We want a robot arm with a gripper that stands on the floor next to a furniture machining centre and unloads it. Our buyers are the builders of those machines. They sell complete cells to panel factories, compare data sheets line by line, and want a solid mid-priced arm. Cost matters, but not at the expense of stoppages. Plan on 1,000 a year.

It has to carry 200 kg at the tool flange, gripper included, with the wrist up to 2.3 m out from the centre of the arm. Stacks run from 0.2 m to 1.6 m high and may stand anywhere round it, so I don't want a dead sector. Some panels come out standing on edge and must go down flat. They're freshly drilled and grooved, in mixed lengths, and the load's centre can be 30 cm off the flange's axis. Each cell handles one family of panels, so setting the gripper once with hand tools is fine. A quarter turn under full load should take no more than 2 s, and panels should land within a millimetre of each other. If the electricity drops out with a panel in the air, the panel stays where it is.

The halls are full of wood dust and the floors are never quite level. We can drill into the slab but not dig a pit. Keep the footprint within 1.7 x 1.8 m and the whole thing under 2.2 t, because customers bring it in with their own forklift. There's 400 V three-phase and air at 6 bar. The control cabinet stands apart, with its cables coming across the floor. The tool flange must be ISO 9409-1-125-6-M10, so that buyers can fit their own grippers.

The designer's answer:

**Reaching the stack**

A panel that comes out on edge and goes down flat rules out a four-axis palletiser, whose hand stays level. I need six axes: swing, shoulder, elbow, then roll, bend and twist at the wrist.

The lower arm is 1,150 mm long. The wrist centre lies 1,225 mm forward of the elbow and 250 mm above it, so 1,250 mm away. The shoulder sits 285 mm in front of the swing axis. With the lower arm at its 76° limit, the wrist reaches 285 + 1,116 + 1,250 = 2,650 mm.

Height decides the stand. The foam face is 524 mm from the wrist centre, so the top of a 1.6 m stack needs the wrist at 2.12 m. If the base stood straight on the floor plate, the shoulder would be 685 mm up and that point 2.48 m away, but the arm spans only 2.40 m. A hollow welded pedestal brings the base to 415 mm and the shoulder to 1,065 mm, which cuts the distance to 2.28 m.

At full stretch to the side the arm tips over the outer pads with about 8 kN m, and the stand, base and turret hold back with about as much (estimated masses). A hard stop would tip it, so the 25.4 mm floor plate, 1,500 x 1,580 mm, takes twelve M16 anchors, whose pull in the buyer's slab is still to be worked out. Eight jack screws level it.

**Carrying the load**

200 kg weighs 1,962 N. With the wrist 2.3 m out, the shoulder carries 1,962 x 2.015 = 3,950 N m from the load alone. I estimate the lower arm at 170 kg, the elbow with its drives at 220, the forearm at 60 and the wrist at 90. That makes about 9,800 N m at the bottom of the stack and 8,900 at the top. One choice is a drive of twice the size. I prefer a reducer rated at 4,900 N m and a nitrogen gas spring beside the arm. The spring's pivots lie 266 mm below and 765 mm above the shoulder, in line with it when the arm is upright. Its 25 kN grows as it is pushed in. It gives about 28.9 kN x 0.206 m = 5,950 N m at the low point, but only 26.5 x 0.142 = 3,800 at the high one. The drive is left with 3,900 and 5,100 N m.

The elbow gets the same reducer and 4.5 kW motor. The motor gives 29 x 201 x 0.85 = 4,950 N m, so motor and reducer are matched. Load, wrist and forearm ask 3,900 N m, or about 4,400 with the housing's own overhang.

The swing has 24 teeth driving 124, then a reducer of 36, so 186 in all. At 95°/s the motor turns at 2,950 rpm. I put the inertia at full stretch at 2,900 kg m², half of it the load. A quarter turn then takes 90/95 + 1.66 x 2,900/7,800 = 1.6 s.

A fixed swing stop with its buffers would cost more than 40° of the circle. Instead, a dog on the turret pushes a sliding peg 45 mm to either side, so the arm passes half a turn each way by a degree. The stop absorbs ½ x 2,900 x 1.66² = 4.0 kJ. A motor still pushing adds 7,800 x 45/290 = 1.2 kJ. Each crush sleeve takes 100 kN x 45 mm = 4.5 kJ, too little for both, so it must grow, and by the same sum so must those at shoulder and elbow. All are replaced after a crash.

**Keeping motors and wires out of the wrist**

Three 11 kg motors at the wrist would add 400 N m to the elbow and need cables through the roll axis. I put them above the elbow and run three concentric shafts through the forearm. Roll and bend each have a reducer of 81, twist one of 57.

The inner shaft is 17 mm thick and about 1.06 m between its end bearings. It would whirl at 0.5π x 5,150 x 0.00425/1.06² = 31 Hz, or 1,840 rpm, and it works at 1,805. A small bearing halfway, inside the bend shaft, cures that. The bend shaft gives a little, so I count on about 4,000 rpm, still to be tested.

With all 200 kg at the foam face and 0.3 m off axis, the lever is 0.604 m. Bend and roll then see at most 1,190 N m from it, and a little from the wrist's own parts, against 1,300 rated. Twist sees 590 against 700.

Motor cables rise through a tube of 89 mm bore on the swing axis, from loops that slide on a PET sheet. The free stretch twists by about 400° per metre, all that thin torsion cable stands. Hose and signal cables for the gripper run outside in a jointed carrier, which holds roll and twist to ±200°.

**Holding a drilled panel**

Clamps need free edges, which a panel on a stack doesn't offer. Single suction cups lose their vacuum over a drilled hole. I use six foam-faced vacuum bars, each with 39 cells of 22 mm behind 0.8 mm holes, so an open cell leaks little. With every cell covered, 234 x 380 mm² x 75 kPa = 6.7 kN. On edge, at a friction of 0.5, that holds 3.3 kN against the 1.4 kN of a 145 kg panel. Narrow panels cover fewer cells and hold less.

The four end bars slide on rails and are then locked by a screwed bracket. The valves are open without current, so a bar keeps its vacuum when the 24 V fails, and every motor has a spring-applied brake: at the shoulder 50 x 201 = 10,050 N m against 6,300.

**What each piece is made from**

At 1,000 a year, sand casting suits the hollow links. Base, turret, lower arm and wrist base are ductile iron. Bending in the lower arm is only about 11 kN m/600 cm³ = 18 MPa, so stiffness counts, and iron has more than twice aluminium's. Elbow housing, forearm and swing body are A356, because each kilogram at the wrist costs the shoulder 20 N m. Castings carry 3 mm of stock on machined faces.

The stand and the cable brackets are cut from S235 plate. Gears are 16MnCr5, hobbed or milled and then case-hardened. Their flanks aren't ground afterwards, so I cut them with 0.10 to 0.22 mm of backlash. They will be louder for it. All of them sit ahead of a reducer, so the 0.34 mm of centre gear and pinion together comes to 0.34/155/36 x 2,650 = 0.16 mm at the wrist. Motors, reducers, bearings, seals, gas spring, rails and ejectors are bought.

**Building and servicing it**

The swing unit is built on the bench and bolted to the pedestal. Shoulder, lower arm and elbow follow. The gas spring is hung with the arm upright and charged afterwards. Then come forearm and shafts, the wrist as one bench-built unit, the gripper and the harness. The wrist also comes off as a unit. Each of the eight gear rooms has two grease ports.

**Against the brief**

- 200 kg at 2.3 m: missed as a continuous load. The shoulder holds 5,100 N m at the top of the stack against 4,900 rated. A hand that reaches outward with an off-centre panel adds up to 1,190, which makes 6,300 there and 5,600 at the elbow. Both are far below the 12,250 peak, so short holds are allowed; the average over a real cycle is to be tested. The gas spring must push at least 1,400/0.142 = 9.9 kN harder at the top, and the elbow needs a drive rated for at least 5,600 N m, whose extra weight the spring has to carry too and for which the wrist motors must move up. Both sums are to be redone with weighed masses and at every stack height, and the spring's also with the arm leaning back, where it pushes the same way as the load.
- Reach and stack heights: met, 2,650 mm at best, and both stack heights at 2.3 m.
- On edge to flat: met, bend turns ±125° and 90° is needed.
- No dead sector: met, ±180°; the cables' life at that twist is to be tested.
- Load 0.3 m off axis: twist has 590 of 700 N m; bend and roll have only 110 left for the wrist's own parts, which must be weighed before release; the tilting load on their bearings is to be checked.
- Quarter turn in 2 s: 1.6 s worked out, to be tested.
- Panels within 1 mm: to be added up and tested, since the play of the reducers and of the twist gears decides it.
- Drilled panels, mixed lengths: grip to be tested; the end bars are set once.
- Loss of electricity: missed once the hall's air runs out. Loss of air does drop the panel, so the cell needs its fence. A receiver behind a non-return valve, beside the control cabinet, must feed the ejectors until the panel is propped, its volume worked out from their consumption for twice that time, so that nobody props it on the last of the air. If only the air fails, a pressure switch ahead of that valve has the arm set the panel down, on the receiver's air.
- Footprint: met, 1,500 x 1,580 mm, levelled by screws and without a pit.
- Mass: met, about 1,875 kg, partly estimated.
- Forklift: missed. The plate lies 9.5 mm off the floor without fork pockets, and needs them, set to the weighed centre of mass.
- Supplies: met for 400 V; the pressure that six ejectors lose in the 9 mm hose is to be worked out.
- Tool flange: met, six M10 on a 125 mm circle, an 80 mm recess and a 10 mm pin hole.
- Dust: lip seals at the turning joints, to be tested. Dust packed into the stop peg's slot could stop the peg, and so the swing, short of half a turn. A PET sheet of 334 x 46 mm, glued round the peg, therefore slides along with it and covers the slot. It is renewed with the crush sleeves. How much dust still creeps under it is to be tested. Dust can also clog the 0.8 mm holes, so the bars need a blow-off.
- Cost: not costed; quotes are needed before release.
- Stoppages: the life of reducers and bearings is to be worked out for a real cycle.

Two weak spots remain. The elbow housing's throat carries the whole forearm, at an estimated 125 MPa under peak torque. A crack there would drop forearm and panel, and A356 stands only some 60 MPa of alternating stress, so the throat must grow thicker until a fatigue sum over the working cycle holds, with the stronger elbow drive's peak torque in it. The gripper is longer than the forearm, so the controller has to keep it clear of the arm.

The air reserve, the fork pockets, the blow-off, the larger crush sleeves, the thicker throat, the stronger gas spring and the stronger elbow drive, with the wrist motors moved up for it, aren't in the model that follows. I hold back its release for them.

design.py (build123d, millimetres) builds the pieces and their assembly, and ends with product, the parts list, where each made piece names the folder of its shop programs. Its other words: bodies: what moves as one, the first standing still; joins: how the copies of a body hold; joints: a tree, each at 0 in the pose drawn; stops: copies that meet at the end of a range; loops: pins that close a linkage; couples: gears, screws, belts and cables; order: each copy with the way it comes from, and how far; show: about six seconds of the product at work; stands: false if it is held, hung or bolted down; mounted: what a wall, door or bench holds; yearly: how many are made in a year; spec: the ratings, loads, sizes and flows of such a product; drives: what moves each axis; tools: tool points with their payload; harnesses: wires and cables with their ends, holds and runs, cut to length; tolerances: datums, sizes and fits that matter, by piece. Part 1 of 5:

FILE: design.py
"""Six-axis unloading robot, 200 kg, on a pedestal, with a vacuum gripper for furniture panels."""
import math
from functools import cache
from typing import NamedTuple

from build123d import *


RIGHT, LEFT, BACK, FRONT, UP, DOWN = (1, 0, 0), (-1, 0, 0), (0, 1, 0), (0, -1, 0), (0, 0, 1), (0, 0, -1)
LOW = (Align.CENTER, Align.CENTER, Align.MIN)
PITCH = {3: 0.5, 4: 0.7, 5: 0.8, 6: 1, 8: 1.25, 10: 1.5, 12: 1.75, 16: 2, 20: 2.5, 24: 3}
CLEARANCE = {3: 3.4, 4: 4.5, 5: 5.5, 6: 6.6, 8: 9, 10: 11, 12: 13.5, 16: 17.5, 20: 22}  # ISO 273, medium
CAP_HEAD = {3: (5.5, 2.5), 4: (7, 3), 5: (8.5, 4), 6: (10, 5), 8: (13, 6), 10: (16, 8), 12: (18, 10), 16: (24, 14)}  # ISO 4762: head, key
COUNTERBORE = {4: 8, 5: 10, 6: 11, 8: 15, 10: 17.5, 12: 20, 16: 26, 20: 40}
STOCK = 3  # machining allowance on castings
PAD_RISE = 1  # of a faced screw seat over the cast skin
PRESS, HEAVY_PRESS = 0.02, 0.07  # interference of bearings, dowels and keys; of pins and sleeves in castings
NIP = 0.015  # a pressed gear's bore is so much under size
BOND = 0.02  # play of a seat that is slid together with retaining compound
JOURNAL = 0.011  # m5, for small bearings and the keyed gears beside them
SLIP, WIDE_SLIP = 0.04, 0.12  # a spigot is so much under its bore; over 100 across
FLOAT = 1  # end play of the floating bearings, which slide in H7 seats
END_PLAY = 0.1  # of a short shaft between two bearings whose outer rings slide
SHIM = 1  # behind each mitre gear; picked in steps of 0.05 to set the mesh
LEAD = 0.5  # lead-in chamfer
EDGE_BREAK, PLATE_BREAK = 0.4, 1  # on cut edges that a hand meets; on heavy plate
RIM_CHAMFER = STOCK + 1.5  # cast round a face that is machined, so that the cut leaves no square edge
PLUG_RING = 16  # sealing ring of the screw plugs
STRAP, GUARD_THICK = 7.94, 6.35  # steel of the bent brackets


def on(origin, z, x=None):
    """A frame at origin whose z points the given way."""
    return Plane(origin, x_dir=x or (BACK if z[0] else RIGHT), z_dir=z).location


def journal(d):
    return d + (JOURNAL if d < 50 else PRESS)


def spigot(d):
    return d - (SLIP if d <= 100 else WIDE_SLIP)


def polar(radius, angle):
    return radius * math.cos(math.radians(angle)), radius * math.sin(math.radians(angle))


def ring(circle, count, first=0):
    return tuple(polar(circle / 2, first + 360 * k / count) for k in range(count))


def groups(circle, middles, count, step):
    return tuple(polar(circle / 2, middle + step * (k - (count - 1) / 2)) for middle in middles for k in range(count))


def grid(xs, ys):
    return tuple((x, y) for y in ys for x in xs)


def both(size):
    return -size, size


def mirrored(half):
    """A whole outline from its right half."""
    return [*half, *((-x, y) for x, y in reversed(half))]


def steps(z, *lands):
    """The (diameter, z) outline of lands (diameter, length) that follow each other from z."""
    points = []
    for d, length in lands:
        points += [(d, z), (d, z + length)]
        z += length
    return tuple(points)


class Bolts(NamedTuple):
    """A set of screws: at lies on the joint face with z toward the heads, which bear grip above it."""
    at: Location
    spots: tuple
    m: int
    grip: float
    length: float
    sink: float = 0  # depth of the counterbore
    through: float = 0  # thickness of the tapped piece, if it is tapped right through
    fine: float = 0  # the pitch, if it isn't coarse
    lead_in: bool = False  # at the counterbore's mouth

    def moved(self, frame):
        return self._replace(at=frame * self.at)

    def places(self, *frames, lift=0):
        return [frame * self.at * Pos(x, y, self.grip + lift) for frame in frames or [Location()] for x, y in self.spots]

    @property
    def pitch(self):
        return self.fine or PITCH[self.m]

    @property
    def tap_depth(self):
        return self.through or math.ceil(self.length - self.grip + 1.5 * self.pitch)

    @property
    def drill_depth(self):
        return self.through or self.tap_depth + math.ceil(2 * self.pitch)


class Seat(NamedTuple):
    """A round machined face, recess or bore: at lies on its floor with z toward the tool."""
    at: Location
    d: float
    depth: float = STOCK + 1
    fit: bool = False  # bored or reamed to size, with a lead-in
    point: bool = False  # it ends in the drill's point


class Land(NamedTuple):
    """A flat machined face: at lies on it with z toward the tool."""
    at: Location
    width: float
    height: float
    depth: float = STOCK + 1
    corner: float = 9


class Pad(NamedTuple):
    """A raised seat for a ring of screws behind a flange, faced with a disc cutter: at lies on it with z toward the heads."""
    at: Location
    inner: float
    outer: float
    angle: float = 360


class Machining(NamedTuple):
    faces: tuple = ()
    drilled: tuple = ()
    tapped: tuple = ()
    jigged: tuple = ()  # Seats and tapped Bolts that are drilled in a jig


class Round(NamedTuple):
    """A turned piece: (diameter, z) outlines with z rising, and grooves (root diameter, z, width)."""
    outside: tuple
    inside: tuple = ()
    grooves: tuple = ()


class Key(NamedTuple):
    shaft: float
    width: float
    height: float
    sunk: float
    length: float

    @property
    def top(self):
        return self.shaft / 2 - self.sunk + self.height

    @property
    def seat(self):  # P9
        return self._replace(width=self.width - PRESS)


class Gear(NamedTuple):
    module: float
    teeth: int
    face: tuple  # from, to
    blank: Round
    key: Key = None


class Mitre(NamedTuple):
    """A straight mitre gear, its cone's apex at the origin; the toe is the heel scaled by toe."""
    module: float
    teeth: int
    toe: float
    hub: float
    back: float
    key: Key
    recess: tuple = ()  # diameter and floor of a bearing seat in its front


class Reducer(NamedTuple):
    """A two-stage cycloidal reducer: z = 0 is the back of the case's flange, and the output faces +z."""
    flange: float
    body: float
    carrier: float
    back: float
    thick: float
    front: float
    out: float
    bore: float
    seats: tuple = ()  # bearing seats in the carrier: diameter, depth at the back, depth at the output
    ways: tuple = ()  # where the grease passes right through the carrier


class Motor(NamedTuple):
    """An AC servo: z = 0 is its flange's face, the shaft points to -z and the sockets to -y."""
    square: float
    pilot: float
    circle: float
    m: int
    flange: float
    stator: float
    brake: float
    encoder: float
    shaft: float
    key: Key


class Buffer(NamedTuple):
    """A steel sleeve that folds inward at a steady force, under a polyurethane cap; it is renewed after a crash."""
    d: float
    height: float
    wall: float
    kilonewtons: float
    stroke: float
    heel: float = 0  # chamfer of its foot, where that stands between a pocket's round corners


class Bearing(NamedTuple):
    bore: float
    outside: float
    width: float

    @property
    def seat(self):  # N7
        return self.outside - (PRESS if self.outside < 70 else 1.5 * PRESS)


def port(at, wall):
    """A port for a screw plug DIN 908 M12x1.5 on a sealing ring DIN 7603."""
    return Bolts(at, ((0, 0),), 12, 1.5, 12, through=wall, fine=1.5)


def spot_faces(*ports):
    return tuple(Seat(plug.at, 24) for plug in ports)


def zero_hole(at, depth=8, over=STOCK):
    return Seat(at * Pos(0, 0, -depth), 6, depth + over, True, True)


def spur(module, teeth, face, span, hub, key, inside=(), nip=NIP):
    lands = [(hub, face[0] - span[0]), (module * (teeth + 2), face[1] - face[0]), (hub, span[1] - face[1])]
    return Gear(module, teeth, face, Round(steps(span[0], *(land for land in lands if land[1])), inside or steps(span[0], (key.shaft - nip, span[1] - span[0]))), key)


# ---------------------------------------------------------------- axes and pose
PEDESTAL_TOP = 415
SHOULDER_OFFSET, SHOULDER_HEIGHT = 285, 650
LOWER_ARM, ELBOW_OFFSET, FOREARM, HAND = 1150, 250, 1225, 250
ELBOW_POSE, BEND_POSE, TWIST_POSE = 5, 83.5, -5

BASE = Pos(0, 0, PEDESTAL_TOP)
SHOULDER_IN_BASE = Pos(0, -SHOULDER_OFFSET, SHOULDER_HEIGHT)
SHOULDER = BASE * SHOULDER_IN_BASE
ELBOW = SHOULDER * Pos(0, 0, LOWER_ARM) * Rot(ELBOW_POSE, 0, 0)
ROLL_IN_ELBOW = on((0, 0, ELBOW_OFFSET), FRONT)  # z runs forward along the forearm, y is up
ROLL = ELBOW * ROLL_IN_ELBOW
WRIST = ELBOW * Pos(0, -FOREARM, ELBOW_OFFSET)
BEND = WRIST * Rot(BEND_POSE - 90, 0, 0)  # the flange lies toward -z
TOOL = BEND * Pos(0, 0, -HAND) * Rot(0, 0, TWIST_POSE)
FLIP = Rot(180, 0, 0)

# ---------------------------------------------------------------- bought drives and bearings, their sizes
# DIN 6885; the tubes' thin walls take the keys of smaller shafts. The wrist's gears are pressed or bonded on as well, and the seat alone carries the peak torque
KEY_15, KEY_30, KEY_50 = Key(15, 5, 5, 3, 18), Key(30, 6, 4, 2, 18), Key(50, 8, 5, 2.5, 22)
KEY_130 = Key(130, 14, 9, 5.5, 26)
MAIN_MOTOR = Motor(180, 114.3, 200, 12, 18, 125, 190, 230, 65, Key(32, 10, 8, 5, 50))
WRIST_MOTOR = Motor(130, 110, 145, 8, 12, 110, 160, 192, 80, Key(22, 6, 6, 3.5, 66))
MOTOR_PILOT = 5  # height of the pilot, level with the shaft's shoulder
B6002, B6202, B6302, B6703, B6806, B16006 = Bearing(15, 32, 9), Bearing(15, 35, 11), Bearing(15, 42, 13), Bearing(17, 23, 4), Bearing(30, 42, 7), Bearing(30, 55, 9)
B6010, B6812, B6824, B22210 = Bearing(50, 80, 16), Bearing(60, 78, 10), Bearing(120, 150, 16), Bearing(50, 90, 23)
SWING_REDUCER = Reducer(450, 390, 350, 12, 35, 85, 95, 141, (B6824.outside, 0, B6824.width))
SHOULDER_REDUCER = ELBOW_REDUCER = Reducer(325, 284, 253, 35, 30, 78, 90, 51)
GREASE_WAY = 8
ROLL_REDUCER = Reducer(238, 202, 179, 22, 20, 60, 70, 45, (52, 0, 6), ring(76, 4))
BEND_REDUCER = ROLL_REDUCER._replace(seats=(B16006.outside, B16006.width + END_PLAY, B16006.width))
TWIST_REDUCER = Reducer(190, 160, 140, 6, 14, 54, 62, 27, (B6202.outside, B6202.width, 15 + END_PLAY))
PILOT = 5  # depth of the recess that centres a link on a carrier
MOTOR_GAP = 58  # from a main reducer's flange to its motor's
INPUT_SEAL, TUBE_SEAL, EYE_SEAL, WRIST_SEAL = Bearing(50, 72, 8), Bearing(100, 120, 12), Bearing(60, 72, 8), Bearing(60, 80, 7)
ROLL_SEAL, BEND_SEAL, TWIST_SEAL = Bearing(55, 72, 8), Bearing(32, 42, 7), Bearing(17, 23, 3)  # one at each end of each long shaft
CIRCLIP = {15: (14.3, 1, 1.3), 30: (28.6, 1.5, 1.6), 50: (47, 2, 2.15)}  # DIN 471: groove, thickness, groove's width


def clip_groove(shaft, z):
    return CIRCLIP[shaft][0], z, CIRCLIP[shaft][2]


def carrier_seats(at, reducer, face):
    """The face and pilot recess of a link that is screwed to a reducer's carrier."""
    return Seat(at * Pos(0, 0, reducer.out - PILOT) * FLIP, face), Seat(at * Pos(0, 0, reducer.out) * FLIP, reducer.carrier, PILOT, True)


def case_seats(at, reducer, face):
    """The face and pilot bore of a link that carries a reducer's case."""
    return Seat(at, face), Seat(at * Pos(0, 0, -reducer.back - 1), reducer.body, reducer.back + 1, True)


def motor_bolts(at, motor, length):
    return Bolts(at, ring(motor.circle, 4, 45), motor.m, motor.flange, length)


def motor_vent(at):
    return port(at * Pos(0, 106, -1), MOTOR_GAP - SHOULDER_REDUCER.back - 2)


def motor_seats(at):
    """Face, pilot and seal seat for a main motor that drives straight into its reducer."""
    return Seat(at, 244), Seat(at * Pos(0, 0, -6), MAIN_MOTOR.pilot, 6, True), Seat(at * Pos(0, 0, -15), INPUT_SEAL.outside, 9, True), *spot_faces(motor_vent(at))


# ---------------------------------------------------------------- end stops of the main axes, just beyond the controller's limits
LIMITS, OVERRUN = {"swing": both(180), "shoulder": (-60, 76), "elbow": (-90, 86)}, 1
STOPS = {name: (low - OVERRUN, high + OVERRUN) for name, (low, high) in LIMITS.items()}
# At full speed, reach and load the swing brings 4.0 kJ to its buffer, the shoulder 2.9 and the elbow 0.8
SWING_BUFFER, SHOULDER_BUFFER, ELBOW_BUFFER = Buffer(40, 70, 3.3, 100, 45, 2.5), Buffer(40, 46, 4, 130, 27), Buffer(40, 30, 2.4, 60, 16)
BUFFER_STUD = Bolts(Location(), ((0, 0),), 8, 0, 12)
STOP_WIDTH = 48
STOP_LUG, STOP_BOSS = ((22, 0), (-60, 0), (-60, -90), (22, -18)), ((22, 0), (-20, 0), (-20, -70), (70, -45))  # away from the joint's axis, and out of the stop's face


def across_buffer(at, buffer):
    """From a buffer's foot to the face that meets it, or back."""
    return at * Pos(0, 0, buffer.height) * Rot(0, 180, 0)


# ---------------------------------------------------------------- floor plate and pedestal
PAD_SIZE, PAD_THICK = 100, 9.53
PLATE_WIDTH, PLATE_LENGTH, PLATE_THICK, PLATE_CORNER = 1500, 1580, 25.4, 195
PLATE = Pos(0, 15, PAD_THICK)
PLATE_TOP = PAD_THICK + PLATE_THICK
RIM_X, RIM_Y = PLATE_WIDTH / 2 - 55, PLATE_LENGTH / 2 - 50
JACKS = Bolts(Pos(0, 0, PLATE_THICK), grid(both(300), both(RIM_Y)) + grid(both(RIM_X), both(330)), 20, 90 - PLATE_THICK, 90, through=PLATE_THICK)
ANCHORS = Bolts(Location(), grid((-400, 0, 400), both(RIM_Y)) + grid(both(RIM_X), (-430, 0, 430)), 16, PLATE_THICK, 0)
PEDESTAL_WIDTH, PEDESTAL_LENGTH, PEDESTAL_Y = 590, 805, 30
PEDESTAL_WALL, PEDESTAL_LID = 12.7, 31.5
WALL_HEIGHT = PEDESTAL_TOP - PEDESTAL_LID - PLATE_TOP
WALL_BEVEL = 8  # on the inside of each wall's top edge, which is welded from both sides
PLATE_VENT = Seat(Location(), CLEARANCE[ANCHORS.m], PLATE_THICK)  # lets the closed box breathe while it is welded
GLIDE_SIZE, GLIDE_CORNER, GLIDE_THICK = (430, 430), 205, 2  # the harness's loops slide on this sheet as the arm swings

# ---------------------------------------------------------------- base, from its underside on the swing axis
FOOT_HALF, FOOT_BACK, FOOT_THICK = 262, 365, 34
DRUM_RADIUS, DRUM_TOP = 241, 227
BOX_HALF, BOX_FRONT, BOX_BACK, BOX_BOTTOM, BOX_TOP, BOX_RIM = 240, 335, 475, 22, 252, 40
SWING_AT = on((0, 0, 230), DOWN)
DECK_UNDER = 107
FOOT_BOLTS = Bolts(Location(), grid(both(212), (-175, 215, 285)), 20, FOOT_THICK - 2, 65, 12, PEDESTAL_LID)
FOOT_DOWELS, FOOT_DOWEL = grid(both(165), (-228,)), 16
SWING_CARRIER_BOLTS = Bolts(SWING_AT * Pos(0, 0, SWING_REDUCER.out), ring(300, 12, 15), 16, 28, 55)
FRONT_COVER_SIZE, COVER_THICK = (228, 156), 4.76
FRONT_COVER_BOLTS = Bolts(on((0, -FOOT_HALF, 122), FRONT), grid((-98, 0, 98), both(63)), 6, COVER_THICK, 16)
CONNECTOR_PLATE_SIZE = (430, 190)
CONNECTOR_BOLTS = Bolts(on((0, BOX_BACK, 137), BACK, LEFT), grid((-203, 0, 203), both(84)), 6, COVER_THICK, 12)
TUBE_BOLTS = Bolts(on((0, 0, DECK_UNDER), DOWN), ring(122, 4, 45), 6, 6, 16)
CABLE_TUBE = Round(steps(-6, (138, 6), (100 - SLIP, 284)), ((100, -6), (88.9, 0), (88.9, 280), (95, 284)))
CABLE_TUBE_WORK = Machining((), (TUBE_BOLTS._replace(at=FLIP),))
TUNNEL_FLOOR, TUNNEL_TOP = 20, 205
BASE_CLAMP_AT = Pos(0, 300, TUNNEL_FLOOR)  # shut from above, through the connector plate's window
CLAMP_HEIGHT, CLAMP_BORES = 58, {"Base clamp": 38, "Motor cable clamp": 20.5, "Rear clamp": 26.5, "Loom clamp": 32}
CLAMP_BOLTS = Bolts(Location(), grid(both(30), (0,)), 6, CLAMP_HEIGHT, 65)
BASE_CLAMP_BOLTS = CLAMP_BOLTS._replace(at=BASE_CLAMP_AT * on((0, 0, -TUNNEL_FLOOR), DOWN), through=TUNNEL_FLOOR)
SWING_DRAIN = port(on((0, -198, 120), FRONT), 0)  # behind the front cover, drilled through to a sump under the reducer
# The turret's dog takes a sliding peg along to a buffer, so the swing stops just past half a turn either way
DOG_SIZE, DOG_RADIUS, DOG_BOTTOM, PEG_AT = (36, 56), 296, 268, Pos(0, 290, 193)
PEG_FOOT, PEG_FOOT_HEIGHT, PEG_HORN, PEG_HEIGHT, PEG_TRAVEL, PEG_PLAY = (80, 46), 42, (44, 30), 103, 45, 0.2
PEG_POCKET = PEG_FOOT[0] + 2 * (PEG_TRAVEL + SWING_BUFFER.height)
PEG_SLOT = PEG_HORN[0] + 2 * (PEG_TRAVEL + SWING_BUFFER.stroke + 5), PEG_HORN[1] + 1
SLOT_COVER_SIZE = PEG_SLOT[0] + 2 * PEG_TRAVEL + 10, 46  # keeps dust out of the slot; it slides along with the peg, between the heads of the lid's screws
CRADLE_SIZE, STOP_LID_THICK = (352, 86), 19.05
STOP_LID_BOLTS = Bolts(PEG_AT * Pos(0, 0, PEG_FOOT_HEIGHT), grid(range(-150, 151, 60), both(33)), 10, STOP_LID_THICK, 40)
SWING_BUFFERS = [PEG_AT * Rot(0, 0, turn) * on((PEG_POCKET / 2, 0, PEG_FOOT_HEIGHT / 2), LEFT) for turn in (0, 180)]
CRADLE_END = (CRADLE_SIZE[0] - PEG_POCKET) / 2
BASE_WORK = Machining(
    (Land(on((0, (FOOT_BACK - FOOT_HALF) / 2, 0), DOWN), 2 * FOOT_HALF + 10, FOOT_BACK + FOOT_HALF + 10), Seat(on((0, 0, DECK_UNDER), DOWN), 144),
     Seat(Pos(0, 0, DRUM_TOP), 2 * DRUM_RADIUS + 8), *carrier_seats(SWING_AT, SWING_REDUCER, 384), Seat(on((0, 0, 136), DOWN), 100, 136 - DECK_UNDER, True),
     Seat(SWING_CARRIER_BOLTS.at * Pos(0, 0, 3) * FLIP, 140), Land(FRONT_COVER_BOLTS.at, 250, 174), Land(CONNECTOR_BOLTS.at, 2 * BOX_HALF + 10, 240),
     *spot_faces(SWING_DRAIN), Seat(SWING_DRAIN.at * Pos(0, 0, -92), 10, 92), Land(STOP_LID_BOLTS.at, CRADLE_SIZE[0] + 20, CRADLE_SIZE[1] + 6, 18),
     Land(PEG_AT, PEG_POCKET, PEG_FOOT[1], PEG_FOOT_HEIGHT)),
    (FOOT_BOLTS, SWING_CARRIER_BOLTS._replace(sink=STOCK + 1)), (FRONT_COVER_BOLTS, CONNECTOR_BOLTS, TUBE_BOLTS, BASE_CLAMP_BOLTS, SWING_DRAIN, STOP_LID_BOLTS),
    (zero_hole(on((-DRUM_RADIUS, 0, 206), LEFT) * Pos(0, 0, 0.2), over=0), *(Seat(Pos(x, y, FOOT_THICK - 2), FOOT_DOWEL, 2, True) for x, y in FOOT_DOWELS),
     *(BUFFER_STUD._replace(at=at * on((0, 0, -CRADLE_END), DOWN), through=CRADLE_END) for at in SWING_BUFFERS)))
BASE_WORK = BASE_WORK._replace(faces=BASE_WORK.faces + tuple(Seat(on((x, y, FOOT_THICK + 1), DOWN), FOOT_DOWEL, FOOT_THICK + 1, True) for x, y in FOOT_DOWELS))
PEDESTAL_WORK = Machining(tuple(Seat(Pos(x, y, -PEDESTAL_LID - 1), FOOT_DOWEL - PRESS, PEDESTAL_LID + 1, True) for x, y in FOOT_DOWELS), (), (FOOT_BOLTS,))

# ---------------------------------------------------------------- balancer: both pivots in line with the shoulder axis
BALANCER_X, BALANCER_LEAN, PIVOT_BELOW, PIVOT_ABOVE = -185, 6.5, 266, 765
BALANCER_LENGTH = PIVOT_BELOW + PIVOT_ABOVE
LOW_PIVOT, HIGH_PIVOT = polar(PIVOT_BELOW, -90 - BALANCER_LEAN), polar(PIVOT_ABOVE, 90 - BALANCER_LEAN)  # y, z from the shoulder
BALANCER = SHOULDER * Pos(BALANCER_X, *LOW_PIVOT) * Rot(-BALANCER_LEAN, 0, 0)
EYE_WIDTH, EYE_SHANK = 78, 98
LOWER_EYE, UPPER_EYE = (74, 105), (66, 147)  # radius of the head, length of the shank
PIVOT_FACE = BALANCER_X + EYE_WIDTH / 2 + 3
PIN_SEAT, PIN_SUNK = 55, 55
PIN_COLLAR = PIVOT_FACE - BALANCER_X - B22210.width / 2
PIVOT_PIN = Round(steps(-PIN_SUNK + 1, (PIN_SEAT + HEAVY_PRESS, PIN_SUNK - 1), (EYE_SEAL.bore, PIN_COLLAR), (50 + PRESS, 30)), (), (clip_groove(50, PIN_COLLAR + B22210.width),))
EYE_CAP_BOLTS = Bolts(Location(), ring(108, 6), 6, 3, 12, 6)
EYE_CAP_REACH = (EYE_WIDTH - B22210.width) / 2 - 0.2
EYE_CAP = Round((*steps(-EYE_CAP_REACH, (90 - SLIP, EYE_CAP_REACH), (126, 7)), (122, 9)), steps(-EYE_CAP_REACH, (80, EYE_CAP_REACH)))
SPRING_TUBE, SPRING_ROD, SPRING_BODY, SPRING_STUD = 95, 50, 540, 24
SHROUD_D, SHROUD_WALL, SHROUD_LENGTH, SHROUD_FLANGE, SHROUD_FLANGE_THICK = 101.6, 2, 320, 106, 12.7
ROD_SHOULDER = BALANCER_LENGTH - UPPER_EYE[1] - SHROUD_FLANGE_THICK
EYE_SEAL_AT = on((0, 0, -22), DOWN)  # its lip looks outward: it keeps dust out and lets spent grease pass


def pin_seats(at):
    return Seat(at, 176), Seat(at * Pos(0, 0, -PIN_SUNK), PIN_SEAT, PIN_SUNK, True)


def eye_fittings(eye):
    """On an eye's front: a grease nipple over the bearing's oil groove, and a set screw that locks the gas spring's stud."""
    (radius, shank), front = eye, on((0, 0, 0), RIGHT if eye == LOWER_EYE else LEFT)
    return (Bolts(front * Pos(0, 0, radius), ((0, 0),), 6, 0, 6),
            Bolts(front * Pos(shank - 22, 0, EYE_SHANK / 2), ((0, 0),), 8, 0, 16, through=(EYE_SHANK - SPRING_STUD) / 2 + 1))


def eye_work(eye):
    """An eye lies with its bore along z and its shank along y."""
    (radius, shank), (nipple, lock) = eye, eye_fittings(eye)
    outer, end, wall = Pos(0, 0, EYE_WIDTH / 2), on((0, shank, 0), BACK), radius - B22210.outside / 2 + 1
    return Machining((Seat(outer, 2 * radius + 4), Seat(Pos(0, 0, -B22210.width / 2), B22210.seat, (EYE_WIDTH + B22210.width) / 2, True), Land(end, 120, 96),
                      Seat(EYE_SEAL_AT * Pos(0, 0, EYE_SEAL.width) * FLIP, EYE_SEAL.outside, EYE_SEAL.width + 2, True)),
                     (), (EYE_CAP_BOLTS.moved(outer), Bolts(end, ((0, 0),), SPRING_STUD, 0, 30)), (nipple, Seat(nipple.at * Pos(0, 0, -wall), 4, wall), lock))


# ---------------------------------------------------------------- turret, in the base's frame
TURRET_FLANGE, TURRET_FLANGE_TOP, TURRET_DRUM, TURRET_DECK = 236, 261, 193, 372
COLLAR_RADIUS, COLLAR_BORE, COLLAR_FACE, BARREL_RADIUS = 180, 150, 42, 84
TURRET_SIDE = ((-480, -290, -120, 20, 170),  # the outer side of the cheek: x at these y, for each height
               (290, (70, 112, 140, 150, 70)), (370, (100, 164, 200, 206, 140)), (480, (140, 208, 236, 232, 175)),
               (650, (140, 190, 228, 236, 195)), (845, (118, 158, 195, 208, 175)))
SHOULDER_AT = SHOULDER_IN_BASE * on((COLLAR_FACE, 0, 0), LEFT, FRONT)
SHOULDER_MOTOR_AT = SHOULDER_IN_BASE * on((COLLAR_FACE + MOTOR_GAP, 0, 0), RIGHT)
LOW_PIN_AT = SHOULDER_IN_BASE * on((PIVOT_FACE, *LOW_PIVOT), LEFT)
SWING_PINION = spur(2.5, 24, (-66, -33), (-66, -MOTOR_PILOT), 48, MAIN_MOTOR.key, nip=0)
CENTRE_GEAR = spur(2.5, 124, (0, 30), (0, 30), 0, KEY_130)
CENTRE_GEAR_Z, CENTRE_BEARING_Z, TUBE_BOSS_TOP = 310, 346, 385
SWING_MOTOR_AT = on((0, 2.5 * (SWING_PINION.teeth + CENTRE_GEAR.teeth) / 2, 376), UP)
RING_CIRCLE, RING_STEP, TURRET_RIBS = 422, 22.5, 14  # the screws of the turret's flange, and the ribs between them
TURRET_BOLTS = Bolts(SWING_AT * FLIP, groups(RING_CIRCLE, (-90,), 11, RING_STEP), 16, 28, 50, STOCK)  # on spot faces; the two under the cheek are tightened from the front, with a short bit
TURRET_BACK_BOLTS = Bolts(SWING_AT, groups(RING_CIRCLE, (-90,), 5, RING_STEP), 16, SWING_REDUCER.thick, 65)  # under the motor the ring's screws go in from below
TURRET_BACK_THREADS = TURRET_BACK_BOLTS._replace(length=TURRET_BACK_BOLTS.length + 2)  # the tap runs out of the flange
SHOULDER_CASE_BOLTS = Bolts(SHOULDER_AT, ring(305, 16), 12, SHOULDER_REDUCER.thick, 50)
SWING_MOTOR_BOLTS, SHOULDER_MOTOR_BOLTS = motor_bolts(SWING_MOTOR_AT, MAIN_MOTOR, 35), motor_bolts(SHOULDER_MOTOR_AT, MAIN_MOTOR, 35)
MASTS = Pos(-135, 0, 376) * Rot(0, 0, -30), Pos(120, -15, 376) * Rot(0, 0, 180)
MAST_BOLTS = Bolts(Location(), grid((0,), (-28, 11)), 8, STRAP, 20)
SWING_PLUG = port(Pos(-122, 78, TURRET_DECK - 2), TURRET_DECK - 2 - CENTRE_BEARING_Z)  # grease
LUG_X, LUG_RADIUS, LUG_ANGLES = -32, 200, (23, 155)  # the stop faces of the lower arm's rear and front lug, round the shoulder from the back
SHOULDER_LUGS = [Rot(angle, 0, 0) * Pos(LUG_X, LUG_RADIUS) * Rot(0, turn, 0) for angle, turn in zip(LUG_ANGLES, (180, 0))]
SHOULDER_BUFFERS = [SHOULDER_IN_BASE * Rot(stop, 0, 0) * across_buffer(lug, SHOULDER_BUFFER) for stop, lug in zip(STOPS["shoulder"], SHOULDER_LUGS)]
ZERO_BLOCK_AT, ZERO_BLOCK, ZERO_HEIGHT = (COLLAR_FACE + 54, -18), (30, 44), 205  # on the collar, from the shoulder axis
SHIPPING_BOLT = Bolts(Rot(0, 0, -11.25) * on((214, 0, 318), RIGHT), ((0, 0),), 12, 0, 16)  # in a boss on the drum, for the shipping bracket
TURRET_WORK = Machining(
    (*case_seats(SWING_AT, SWING_REDUCER, 2 * TURRET_FLANGE + 8), Seat(on((0, 0, CENTRE_BEARING_Z + B6824.width + FLOAT), DOWN), B6824.outside, B6824.width + FLOAT, True),
     Seat(Pos(0, 0, TUBE_BOSS_TOP), 172), Seat(Pos(0, 0, TUBE_BOSS_TOP - 13), TUBE_SEAL.outside, 13, True),
     Land(SWING_MOTOR_AT, 196, 200), Seat(SWING_MOTOR_AT * Pos(0, 0, -6), MAIN_MOTOR.pilot, 6, True), *(Land(Pos(at.position), 64, 110) for at in MASTS),
     *case_seats(SHOULDER_AT, SHOULDER_REDUCER, 336), *motor_seats(SHOULDER_MOTOR_AT), *pin_seats(LOW_PIN_AT), *spot_faces(SWING_PLUG)),
    (TURRET_BOLTS,), (TURRET_BACK_THREADS, SHOULDER_CASE_BOLTS, SWING_MOTOR_BOLTS, SHOULDER_MOTOR_BOLTS, *map(MAST_BOLTS.moved, MASTS), SWING_PLUG, motor_vent(SHOULDER_MOTOR_AT)),
    (*map(BUFFER_STUD.moved, SHOULDER_BUFFERS), SHIPPING_BOLT, zero_hole(on((-TURRET_FLANGE, 0, 242), LEFT)),
     zero_hole(SHOULDER_IN_BASE * Pos(ZERO_BLOCK_AT) * on((ZERO_BLOCK[0] / 2, 0, ZERO_HEIGHT), RIGHT), ZERO_BLOCK[0] + 1)))

# ---------------------------------------------------------------- lower arm, from the shoulder axis
SHOULDER_HUB, ELBOW_HUB = (178, -100, 36), (177, -66, 52)  # radius, from x, to x
ARM_ROWS = ((30, -90, 30, -164, 164, 34), (150, -93, 31, -152, 160, 40), (195, -93, 38, -146, 157, 42), (265, -93, 64, -137, 153, 52), (340, -92, 77, -127, 150, 60),
            (480, -90, 80, -110, 150, 62), (640, -88, 82, -98, 156, 60), (730, -87, 72, -95, 160, 55), (830, -84, 50, -96, 160, 45),
            (950, -66, 47, -104, 156, 40), (1060, -55, 46, -120, 152, 34), (1140, -50, 44, -138, 146, 32))  # z, x from and to, y from and to, corner
ARM_WALL = 13
CHEEK_FACE = 58
ELBOW_AT = on((CHEEK_FACE, 0, 0), LEFT, FRONT)
ARM_FOOT, ARM_HEAD = on((COLLAR_FACE, 0, 0), LEFT, FRONT), Pos(0, 0, LOWER_ARM) * ELBOW_AT
HIGH_PIN_AT = on((PIVOT_FACE, *HIGH_PIVOT), LEFT)
SHOULDER_CARRIER_BOLTS = Bolts(ARM_FOOT * Pos(0, 0, SHOULDER_REDUCER.out), ring(212, 15), 16, 35, 60, 17, lead_in=True)
ELBOW_CARRIER_BOLTS = Bolts(ARM_HEAD * Pos(0, 0, ELBOW_REDUCER.out), SHOULDER_CARRIER_BOLTS.spots, 16, 25, 50, 9, lead_in=True)
HUB_PLUGS = port(on((SHOULDER_HUB[1] + 2, 0, 0), LEFT), 50), port(on((ELBOW_HUB[1] + 2, 0, LOWER_ARM), LEFT), 32)  # grease
GUARD_AT = on((-98, 30, 490), LEFT, FRONT)
GUARD_HEIGHT = 380
GUARD_BOLTS = Bolts(GUARD_AT, grid(both(48), both(170)), 8, GUARD_THICK, 16)
USER_BOLTS = Bolts(on((88, 30, 510), RIGHT), grid(both(25), (0,)), 8, 0, 8)  # in two bosses on the arm's side, for the user's cables
CASE_BACK, CASE_WALL, CASE_FRONT, MOTOR_PLATE = 125, 192, 212, 22  # the gear case over the elbow, forward from its axis
WRIST_MOTOR_FACE = CASE_BACK - MOTOR_PLATE
ELBOW_BUFFERS = on((0, -WRIST_MOTOR_FACE, 185), BACK, LEFT), on((-24, -158, 150), DOWN)  # on the motor plate and under the gear case
ELBOW_LUGS = [Pos(0, 0, LOWER_ARM) * Rot(stop, 0, 0) * across_buffer(at, ELBOW_BUFFER) for stop, at in zip(STOPS["elbow"], ELBOW_BUFFERS)]
ARM_WORK = Machining(
    (*carrier_seats(ARM_FOOT, SHOULDER_REDUCER, 280), *carrier_seats(ARM_HEAD, ELBOW_REDUCER, 280), *pin_seats(HIGH_PIN_AT), Land(GUARD_AT, 136, 392), *spot_faces(*HUB_PLUGS)),
    (SHOULDER_CARRIER_BOLTS, ELBOW_CARRIER_BOLTS), (),
    (GUARD_BOLTS, USER_BOLTS, *HUB_PLUGS, zero_hole(on((41, ZERO_BLOCK_AT[1], ZERO_HEIGHT), RIGHT), 6), zero_hole(on((40, ELBOW_HUB[0], LOWER_ARM), BACK))))

# ---------------------------------------------------------------- elbow housing and forearm; places along the forearm count from the elbow axis
CHEEK_RADIUS, CHEEK_TOP, ROOT_RADIUS, ROOT, ROOT_FLANGE = 178, 162, 142, 320, 22
ELBOW_SIDE = ((-330, -240, -140, 0, 195), (-190, (140, 162, 178, 182, 176)), (0, (140, 166, 184, 188, 180)),
              (150, (132, 164, 186, 190, 180)), (320, (112, 136, 168, 180, 170)))
ELBOW_MOTOR_AT = on((CHEEK_FACE + MOTOR_GAP, 0, 0), RIGHT, FRONT)
REAR_MODULE, REAR_PINION, REAR_WHEEL = 2, 44, 76
REAR_CENTRES = REAR_MODULE * (REAR_PINION + REAR_WHEEL) / 2
WRIST_DRIVES = {"Roll": (90, 167), "Bend": (188, 147), "Twist": (-8, 127)}  # the motor's bearing from the forearm's axis, the plane of its gears
WRIST_MOTOR_AT = {name: on((*polar(REAR_CENTRES, angle), WRIST_MOTOR_FACE), DOWN) for name, (angle, _) in WRIST_DRIVES.items()}
PINIONS = {name: spur(REAR_MODULE, REAR_PINION, (WRIST_MOTOR_FACE - z - (17 if name == "Roll" else 15), WRIST_MOTOR_FACE - z + 1), (-81, -MOTOR_PILOT), 38, WRIST_MOTOR.key, nip=0)
           for name, (_, z) in WRIST_DRIVES.items()}
# The wheels go on in the standing arm: two slide on, bonded and held by circlips, and the twist wheel is drawn on by a screw in its shaft's end
WHEEL_FACE, WHEEL_TIPS = (0, 14), REAR_MODULE * (REAR_WHEEL + 2)
BEND_WHEEL = Round(steps(0, (WHEEL_TIPS, WHEEL_FACE[1]), (40, 12.5), (34, 1.5)), steps(0, (44, 4), (KEY_30.shaft, 24)))  # its step bears on the inner ring only
WHEELS = {"Roll": spur(REAR_MODULE, REAR_WHEEL, WHEEL_FACE, (0, 25), 66, KEY_50, nip=0), "Bend": Gear(REAR_MODULE, REAR_WHEEL, WHEEL_FACE, BEND_WHEEL, KEY_30),
          "Twist": spur(REAR_MODULE, REAR_WHEEL, WHEEL_FACE, (-2, 19), 25, KEY_15)}
CASE_OUTLINE = mirrored([(188, -89), (188, 52), (112, 76), (70, 112), (70, 186)])
MOTOR_PLATE_BOLTS = Bolts(on((0, 0, CASE_BACK), DOWN), grid(both(88), (-68, 74)), 10, MOTOR_PLATE - 11, 30, 11)
MOTOR_PLATE_DOWELS = grid(both(72), (88,))
WRIST_MOTOR_BOLTS = motor_bolts(Location(), WRIST_MOTOR, 25)
ROOT_BOLTS = Bolts(Pos(0, 0, ROOT), groups(252, (35, 145, 215, 325), 5, 13), 10, ROOT_FLANGE, 45)
ROOT_WASHER, ROOT_PAD = Bearing(10.5, 20, 2), Pad(Pos(0, 0, ROOT + ROOT_FLANGE), 115, 138)
ROOT_SCREWS = ROOT_BOLTS._replace(grip=ROOT_FLANGE + ROOT_WASHER.width)
ELBOW_CASE_BOLTS = SHOULDER_CASE_BOLTS._replace(at=ELBOW_AT * Rot(0, 0, 180 / len(SHOULDER_CASE_BOLTS.spots)))
ELBOW_MOTOR_BOLTS = motor_bolts(ELBOW_MOTOR_AT, MAIN_MOTOR, 35)
ROOT_SPIGOT, ROOT_PILOT = 200, 8
OUTRIGGERS = on((196, -165, 235), RIGHT), on((-196, -165, 235), LEFT)
OUTRIGGER_BOLTS = Bolts(Location(), grid((0,), both(34)), 8, STRAP, 20)
REAR_SEAT = CASE_WALL + B6010.width + FLOAT
# The throat between cheek and gear case carries the whole forearm, so its corners are round, inside the gear room too
THROAT_FILLET, THROAT_FLOOR, HUB_ROOM, ROOM_FILLET, ROOM_WAY = 20, 144, 200, 12, 84
ELBOW_WORK = Machining(
    (*case_seats(ELBOW_AT, ELBOW_REDUCER, 336), *motor_seats(ELBOW_MOTOR_AT),
     Seat(ROLL_IN_ELBOW * Pos(0, 0, ROOT), 2 * ROOT_RADIUS + 6), Seat(ROLL_IN_ELBOW * Pos(0, 0, ROOT - 10), ROOT_SPIGOT, 10, True),
     Land(ROLL_IN_ELBOW * on((-72, 50, CASE_BACK), DOWN), 244, 286), Land(ROLL_IN_ELBOW * on((114, 55, CASE_BACK), DOWN), 168, 276),
     Seat(ROLL_IN_ELBOW * on((0, 0, REAR_SEAT), DOWN), B6010.outside, REAR_SEAT - CASE_WALL, True),
     Seat(ROLL_IN_ELBOW * on((0, 0, REAR_SEAT + ROLL_SEAL.width + 1), DOWN), ROLL_SEAL.outside, ROLL_SEAL.width + 1, True),
     *(Seat(ROLL_IN_ELBOW * on((x, y, CASE_BACK + 12), DOWN), 8 - PRESS, 12, True) for x, y in MOTOR_PLATE_DOWELS), *(Land(at, 60, 110) for at in OUTRIGGERS)),
    (), (ELBOW_CASE_BOLTS, ELBOW_MOTOR_BOLTS, motor_vent(ELBOW_MOTOR_AT), ROOT_SCREWS.moved(ROLL_IN_ELBOW), MOTOR_PLATE_BOLTS.moved(ROLL_IN_ELBOW), *map(OUTRIGGER_BOLTS.moved, OUTRIGGERS)),
    (BUFFER_STUD.moved(ELBOW_BUFFERS[1]), zero_hole(on((80, CHEEK_RADIUS, 0), BACK))))
CASE_PLUGS = [port(on((x, y, WRIST_MOTOR_FACE), DOWN), MOTOR_PLATE) for x, y in ((0, 38), (-38, -56))]  # grease
MOTOR_PLATE_WORK = Machining(
    (*(Seat(at * Pos(0, 0, -6), WRIST_MOTOR.pilot, 6, True) for at in WRIST_MOTOR_AT.values()), *(Seat(at * Pos(0, 0, -23), 96, 17) for at in WRIST_MOTOR_AT.values()),
     Seat(Pos(0, 0, CASE_BACK - B6002.width - FLOAT), B6002.outside, B6002.width + FLOAT, True), Seat(Pos(0, 0, CASE_BACK - 15), 26, 5),
     *(Seat(Pos(x, y, CASE_BACK - 14), 8, 14, True) for x, y in MOTOR_PLATE_DOWELS)),
    (MOTOR_PLATE_BOLTS,), (*map(WRIST_MOTOR_BOLTS.moved, WRIST_MOTOR_AT.values()), *CASE_PLUGS, BUFFER_STUD.moved(ROLL_IN_ELBOW.inverse() * ELBOW_BUFFERS[0])))
NOSE, NOSE_BEARING = 930, 858
ROLL_AT = Pos(0, 0, NOSE)
FOREARM_TUBE = ((104, ROOT + ROOT_FLANGE - PAD_RISE), (102, 470), (90, 500), (82, 800), (119, 875))  # radius, place
FOREARM_WALL = 14
USER_PAD_AT, USER_PAD, USER_PAD_HEIGHT = on((0, 90, 420), BACK), (70, 90), 24  # for the user's equipment
ROLL_CASE_BOLTS = Bolts(ROLL_AT, ring(220, 16), 10, ROLL_REDUCER.thick, 40)
POST_BOLTS = Bolts(on((124, 0, 888), RIGHT), grid(both(22), (0,)), 8, STRAP, 20)
ROLL_PLUG = port(on((-116, 0, 890), LEFT), 25)  # grease
RETAINER = Bearing(6.4, 18, 1.6)  # three washers hold the nose bearing against its shoulder
RETAINER_BOLTS = Bolts(Pos(0, 0, NOSE_BEARING + B6010.width), ring(91, 3), 6, RETAINER.width, 12)
FOREARM_WORK = Machining(
    (Seat(on((0, 0, ROOT - ROOT_PILOT), DOWN), ROOT_SPIGOT + 12), *case_seats(ROLL_AT, ROLL_REDUCER, 246), Seat(RETAINER_BOLTS.at, 120), Seat(Pos(0, 0, NOSE_BEARING), B6010.outside, B6010.width, True),
     Seat(Pos(0, 0, NOSE_BEARING - ROLL_SEAL.width - 1), ROLL_SEAL.outside, ROLL_SEAL.width + 1, True), Land(POST_BOLTS.at, 80, 50), *spot_faces(ROLL_PLUG)),
    (ROOT_BOLTS,), (ROLL_CASE_BOLTS, RETAINER_BOLTS, POST_BOLTS, ROLL_PLUG), (zero_hole(on((0, FOREARM_TUBE[-1][0], 890), BACK)),))

# ---------------------------------------------------------------- wrist, from its centre
LARGE_MITRE, SMALL_MITRE = Mitre(3, 27, 0.84, 46, 76, KEY_30, (B6202.outside + BOND, 52)), Mitre(3, 18, 0.76, 26, 40, KEY_15)
# Each long shaft is located at its front, where the mitre gears' thrust presses gear, shim and bearing against its shoulder
# A third bearing, between two snap rings in the bend shaft, lifts the twist shaft's whirling speed to 4000 rpm, over twice its rated one
MIDDLE_BEARING, SNAP_RING, SNAP_GROOVE = 648, Bearing(16.4, 19.9, 1.2), 1.3
SNAP_RINGS = MIDDLE_BEARING - SNAP_GROOVE, MIDDLE_BEARING + B6703.width
ROLL_TUBE, BEND_TUBE, TWIST_BAR = (57.15, 41.27), (33.7, 22.9), (17.462, 0)  # drawn stock: outside, bore
# The bend shaft's bore is sized to H7 by a pull broach, like a gun barrel
ROLL_SHAFT = Round(steps(162, (50 - BOND, 30), (journal(50), B6010.width), (ROLL_SEAL.bore, 16), (ROLL_TUBE[0], 618), (ROLL_SEAL.bore, 16), (journal(50), B6010.width), (spigot(50), 30)),
                   steps(162, (B6806.outside, 32), (ROLL_TUBE[1], 702), (BEND_SEAL.outside, 8)), (clip_groove(50, 164.85),))
BEND_SHAFT = Round(steps(147, (30 - BOND, 28), (journal(30), B6806.width), (BEND_SEAL.bore, 957), (journal(30), 31)), steps(147, (B6703.outside, 1023)), (clip_groove(30, 149.4),))
TWIST_SHAFT = Round(steps(112.5, (journal(15), 33.5), (TWIST_SEAL.bore, 1027), (journal(15), 36.5)), (),
                    (clip_groove(15, 114.7), clip_groove(15, FOREARM - 18.9), *((SNAP_RING.bore, z, SNAP_GROOVE) for z in SNAP_RINGS)))
DRAW_THREAD = Bolts(on((0, 0, TWIST_SHAFT.outside[0][1]), DOWN), ((0, 0),), 8, 0, 10)
NECK_END = FOREARM - NOSE - ROLL_REDUCER.out
NECK_RADIUS, NECK_ROOM, NECK_FLANGE, SIDE_FLANGE, WRIST_NOSE = 55, 92, 98, 103, 61
NOSE_SEAT = WRIST_NOSE - WRIST_SEAL.width - B6812.width
ROLL_IN_WRIST = on((0, FOREARM - NOSE, 0), FRONT)
BEND_AT = on((-165, 0, 0), RIGHT)
BEND_FACE = 165 - BEND_REDUCER.out
ROLL_CARRIER_BOLTS = Bolts(ROLL_IN_WRIST * Pos(0, 0, ROLL_REDUCER.out), ring(156, 12, 15), 12, 25, 45)
BEND_CARRIER_BOLTS = Bolts(BEND_AT * Pos(0, 0, BEND_REDUCER.out), groups(160, (85,), 5, 12.5) + groups(160, (180,), 7, 12.5) + groups(160, (238, 302), 2, 12.5), 10, 23, 40)

CARRIER_PADS = (Pad(ROLL_CARRIER_BOLTS.at * Pos(0, 0, ROLL_CARRIER_BOLTS.grip), 68, 92), Pad(BEND_CARRIER_BOLTS.at * Pos(0, 0, BEND_CARRIER_BOLTS.grip) * Rot(0, 0, 52), 71, 96, 264))
QUILL_AT = on((0, NECK_END, 0), FRONT)  # screwed to the roll reducer's carrier; the wrist slides over it as a whole
QUILL_BOLTS = Bolts(Location(), ring(76, 4, 45), 6, 18, 30)
QUILL_LENGTH = NECK_END - LARGE_MITRE.back - SHIM
QUILL = Round(steps(-PILOT, (ROLL_REDUCER.seats[0] - PRESS, PILOT), (88, QUILL_BOLTS.grip), (63, QUILL_LENGTH - QUILL_BOLTS.grip)),
              steps(-PILOT, (41, PILOT + QUILL_LENGTH - B16006.width - 3), (49, 3), (B16006.outside + BOND, B16006.width)))
QUILL_WORK = Machining(tuple(Seat(Pos(*spot), GREASE_WAY, QUILL_BOLTS.grip) for spot in ROLL_REDUCER.ways), (QUILL_BOLTS,))
WRIST_PLUGS = port(on((0, 0, 55), UP), 19), port(on((58, 150, 0), RIGHT), 13)  # outlets for the grease of the bend and the roll reducer
NOSE_CAP_BOLTS = Bolts(on((0, -62, 0), FRONT), ring(78, 4, 45), 5, 5, 12)
NOSE_CAP = Round((*steps(-5, (56 - SLIP, 5), (92, 5), (66, 4), (46, 3)), (42, 14)))
NOSE_CAP_FLATS = 72
WRIST_BASE_WORK = Machining(
    (*carrier_seats(ROLL_IN_WRIST, ROLL_REDUCER, 204), *carrier_seats(BEND_AT, BEND_REDUCER, 212), Seat(on((WRIST_NOSE, 0, 0), RIGHT), 100),
     Seat(on((NOSE_SEAT + B6812.width, 0, 0), RIGHT), WRIST_SEAL.outside, WRIST_SEAL.width, True), Seat(on((NOSE_SEAT, 0, 0), RIGHT), B6812.seat, B6812.width, True),
     Seat(NOSE_CAP_BOLTS.at, 104), Seat(NOSE_CAP_BOLTS.at * Pos(0, 0, -6), 56, 6, True), *spot_faces(*WRIST_PLUGS)),
    (ROLL_CARRIER_BOLTS, BEND_CARRIER_BOLTS), (NOSE_CAP_BOLTS, *WRIST_PLUGS),
    (zero_hole(on((0, NECK_END - 10, NECK_FLANGE), UP)), zero_hole(on((10 - BEND_FACE, 0, -SIDE_FLANGE), DOWN))))
DISC_RADIUS, DISC_BACK, DISC_FRONT = 146, -190, -124
CHEEK_IN, CHEEK_FLOOR, CHEEK_OUT = 63, 77, 104
BRIDGE_HALF, BRIDGE_TOP, BRIDGE_BOTTOM = 78, 126, 170
CHEEK_GEAR = spur(2, 30, (2, 18), (0, 20), 26, KEY_15)
IDLER_GEAR = spur(2, 30, (0, 16), (0, 16), 0, None, steps(0, (B6202.seat, 13), (30, 3)))
IDLER_DROP = CHEEK_GEAR.module * CHEEK_GEAR.teeth
CROSS_DROP = 2 * IDLER_DROP
SIDE_OUTLINE = mirrored([(26, -168), (56, -138), (75, -45), (75, 70), (36, 110)])
SIDE_COVER_THICK = 10
TWIST_AT = on((0, 0, -BRIDGE_BOTTOM), DOWN)
BEND_CASE_BOLTS = Bolts(BEND_AT * Pos(0, 0, BEND_REDUCER.thick) * FLIP, ring(220, 16), 10, BEND_REDUCER.thick, 40)
TWIST_CASE_BOLTS = Bolts(TWIST_AT, groups(175, (45, 135, 225, 315), 4, 10.5), 8, TWIST_REDUCER.thick, 30)
ROUND_COVER_BOLTS = Bolts(on((DISC_BACK, 0, 0), LEFT), ring(270, 8, 22.5), 6, 5, 16, 8)
SIDE_COVER_BOLTS = Bolts(on((CHEEK_OUT, 0, 0), RIGHT), (*grid(both(34), (92,)), *grid(both(63), (-25,)), *grid(both(52), (-108,))), 6, 4, 16, 6)
ROUND_PLUG = port(Pos(0, -70, 15), 10)  # grease: the bend reducer
CHEEK_PLUGS = [port(on((87, 74, z), BACK), 31) for z in (0, -CROSS_DROP - 4)]  # grease: the cheek's gears
TWIST_PLUG = port(on((-15, 42, -108), BACK), 16)  # grease: the lower mitre gears and the twist reducer, which vent at the tool flange
TIE_BOLT = Bolts(Rot(0, 0, 8) * on((0, -99, -156), FRONT), ((0, 0),), 6, 0, 8)  # in a boss over the twist reducer, for the user's cable tie
ROUND_COVER = Round((*steps(-8, (250 - WIDE_SLIP, 8), (2 * DISC_RADIUS, 9)), (286, 12), (240, 12), (228, 15)), steps(-8, (214, 13)), ((245.2, -6, 4),))
CARTRIDGE_SEAT, CARTRIDGE_FLATS, CARTRIDGE_SPACER = 62, 66, Bearing(15.1, 21, 10)
CARTRIDGE_BOLTS = Bolts(Pos(0, 0, CHEEK_FLOOR), groups(74, (0, 180), 2, 26), 4, 3, 10)
CARTRIDGE_RING, CARTRIDGE_GROOVE = (58, 2), (58.8, 68, 2.65)
CARTRIDGE = Round(steps(NOSE_SEAT, (B6812.bore - PRESS, 18), (CARTRIDGE_SEAT - PRESS, 15), (84, CARTRIDGE_BOLTS.grip)),
                  steps(NOSE_SEAT, (B6302.outside, B6302.width), (36, CARTRIDGE_SPACER.width - END_PLAY), (B6302.outside, B6302.width + END_PLAY)), (CARTRIDGE_GROOVE,))
CARTRIDGE_WORK = Machining(tuple(Land(Pos(0, y, CHEEK_FLOOR - 1), 70, 20, CARTRIDGE_BOLTS.grip + 1) for y in both(CARTRIDGE_FLATS / 2 + 10)), (CARTRIDGE_BOLTS,))
CARTRIDGES = [on((0, 0, z), RIGHT) for z in (0, -CROSS_DROP)]
CHEEK_ROOM = (Land(on((CHEEK_FLOOR, 0, -IDLER_DROP), RIGHT), 76, 76 + CROSS_DROP, CHEEK_OUT - CHEEK_FLOOR, 37),
              *(Land(at * CARTRIDGE_BOLTS.at, 90, 76, CHEEK_OUT - CHEEK_FLOOR, 35) for at in CARTRIDGES))
CROSS_SHAFT = Round(steps(19, (journal(15), 22), (21, 3), (journal(15), 59)), (), (clip_groove(15, 100),))
PULLER_THREAD = Bolts(Pos(0, 0, CROSS_SHAFT.outside[-1][1]), ((0, 0),), 6, 0, 10)  # draws the cartridge out of the swing body
TWIST_INPUT_SHAFT = Round(steps(19, (journal(15), 22), (21, 3), (journal(15), 67)), (), (clip_groove(15, 108),))
BEND_INPUT_SHAFT = Round(steps(55, (journal(30), 22), (36, 18), (journal(30), 96)), (), (clip_groove(30, 187),))
KEY_PLACES = {ROLL_SHAFT: (KEY_50, (180, 890)), BEND_SHAFT: (KEY_30, (163, FOREARM - 66)), TWIST_SHAFT: (KEY_15, (135.5, FOREARM - 30)),
              CROSS_SHAFT: (KEY_15, (30, 89.5)), TWIST_INPUT_SHAFT: (KEY_15, (30, 70)), BEND_INPUT_SHAFT: (KEY_30, (66, 130))}
STUD_TIP = 5  # the idler's stud stands in the side cover too, which steadies it and keeps it in its seat
IDLER_STUD = Round(steps(-12, (24 + 2 * PRESS, 16), (20, 3), (15 - JOURNAL, 20 + STUD_TIP)), (), (clip_groove(15, 18),))
SWING_BODY_WORK = Machining(
    (Seat(ROUND_COVER_BOLTS.at, 2 * DISC_RADIUS + 6), Seat(BEND_CASE_BOLTS.at, 250, 45, True), Seat(BEND_CASE_BOLTS.at * Pos(0, 0, -38), BEND_REDUCER.body, 38, True),
     Land(SIDE_COVER_BOLTS.at * Pos(0, -30), 170, 300), *CHEEK_ROOM,
     Seat(on((CHEEK_IN - 1, 0, 0), RIGHT), CARTRIDGE_SEAT, 15, True), Seat(on((CHEEK_IN - 4, 0, -CROSS_DROP), RIGHT), CARTRIDGE_SEAT, 18, True),
     Seat(on((CHEEK_FLOOR - 12, 0, -IDLER_DROP), RIGHT), 24, 12, True), *case_seats(TWIST_AT, TWIST_REDUCER, 198), *spot_faces(*CHEEK_PLUGS, TWIST_PLUG)),
    (), (BEND_CASE_BOLTS, TWIST_CASE_BOLTS, ROUND_COVER_BOLTS, SIDE_COVER_BOLTS, *map(CARTRIDGE_BOLTS.moved, CARTRIDGES), *CHEEK_PLUGS, TWIST_PLUG),
    (TIE_BOLT, zero_hole(on((DISC_FRONT - 16, DISC_RADIUS - 5, 0), BACK)), zero_hole(on((0, 96, 12 - BRIDGE_BOTTOM), BACK))))
# Tool flange to ISO 9409-1-125-6-M10, from its face
FLANGE_THICK = HAND - BRIDGE_BOTTOM - TWIST_REDUCER.out
TOOL_FLANGE = Round(steps(0, (160, FLANGE_THICK + PILOT)), (*steps(0, (80, 8)), (0, 8), (0, FLANGE_THICK), *steps(FLANGE_THICK, (TWIST_REDUCER.carrier, PILOT))))
FLANGE_BOLTS = Bolts(on((0, 0, FLANGE_THICK), DOWN), ring(100, 12, 15), 8, 9, 25, 9)
TOOL_BOLTS = Bolts(FLIP, ring(125, 6), 10, 25, 40, 15, FLANGE_THICK)
TOOL_PIN = polar(62.5, 30)
FLANGE_PLUG = port(on((0, 0, 8), DOWN), FLANGE_THICK - 8)
FLANGE_WORK = Machining((Seat(on((*TOOL_PIN, 11), DOWN), 10, 11, True),), (FLANGE_BOLTS,), (TOOL_BOLTS, FLANGE_PLUG), (zero_hole(on((0, 80, FLANGE_THICK / 2), BACK)),))

# ---------------------------------------------------------------- gripper, from the flange's face
HUB_HEIGHT, ADAPTER_THICK, ADAPTER_SIZE = 40, 19.05, (281, 240)
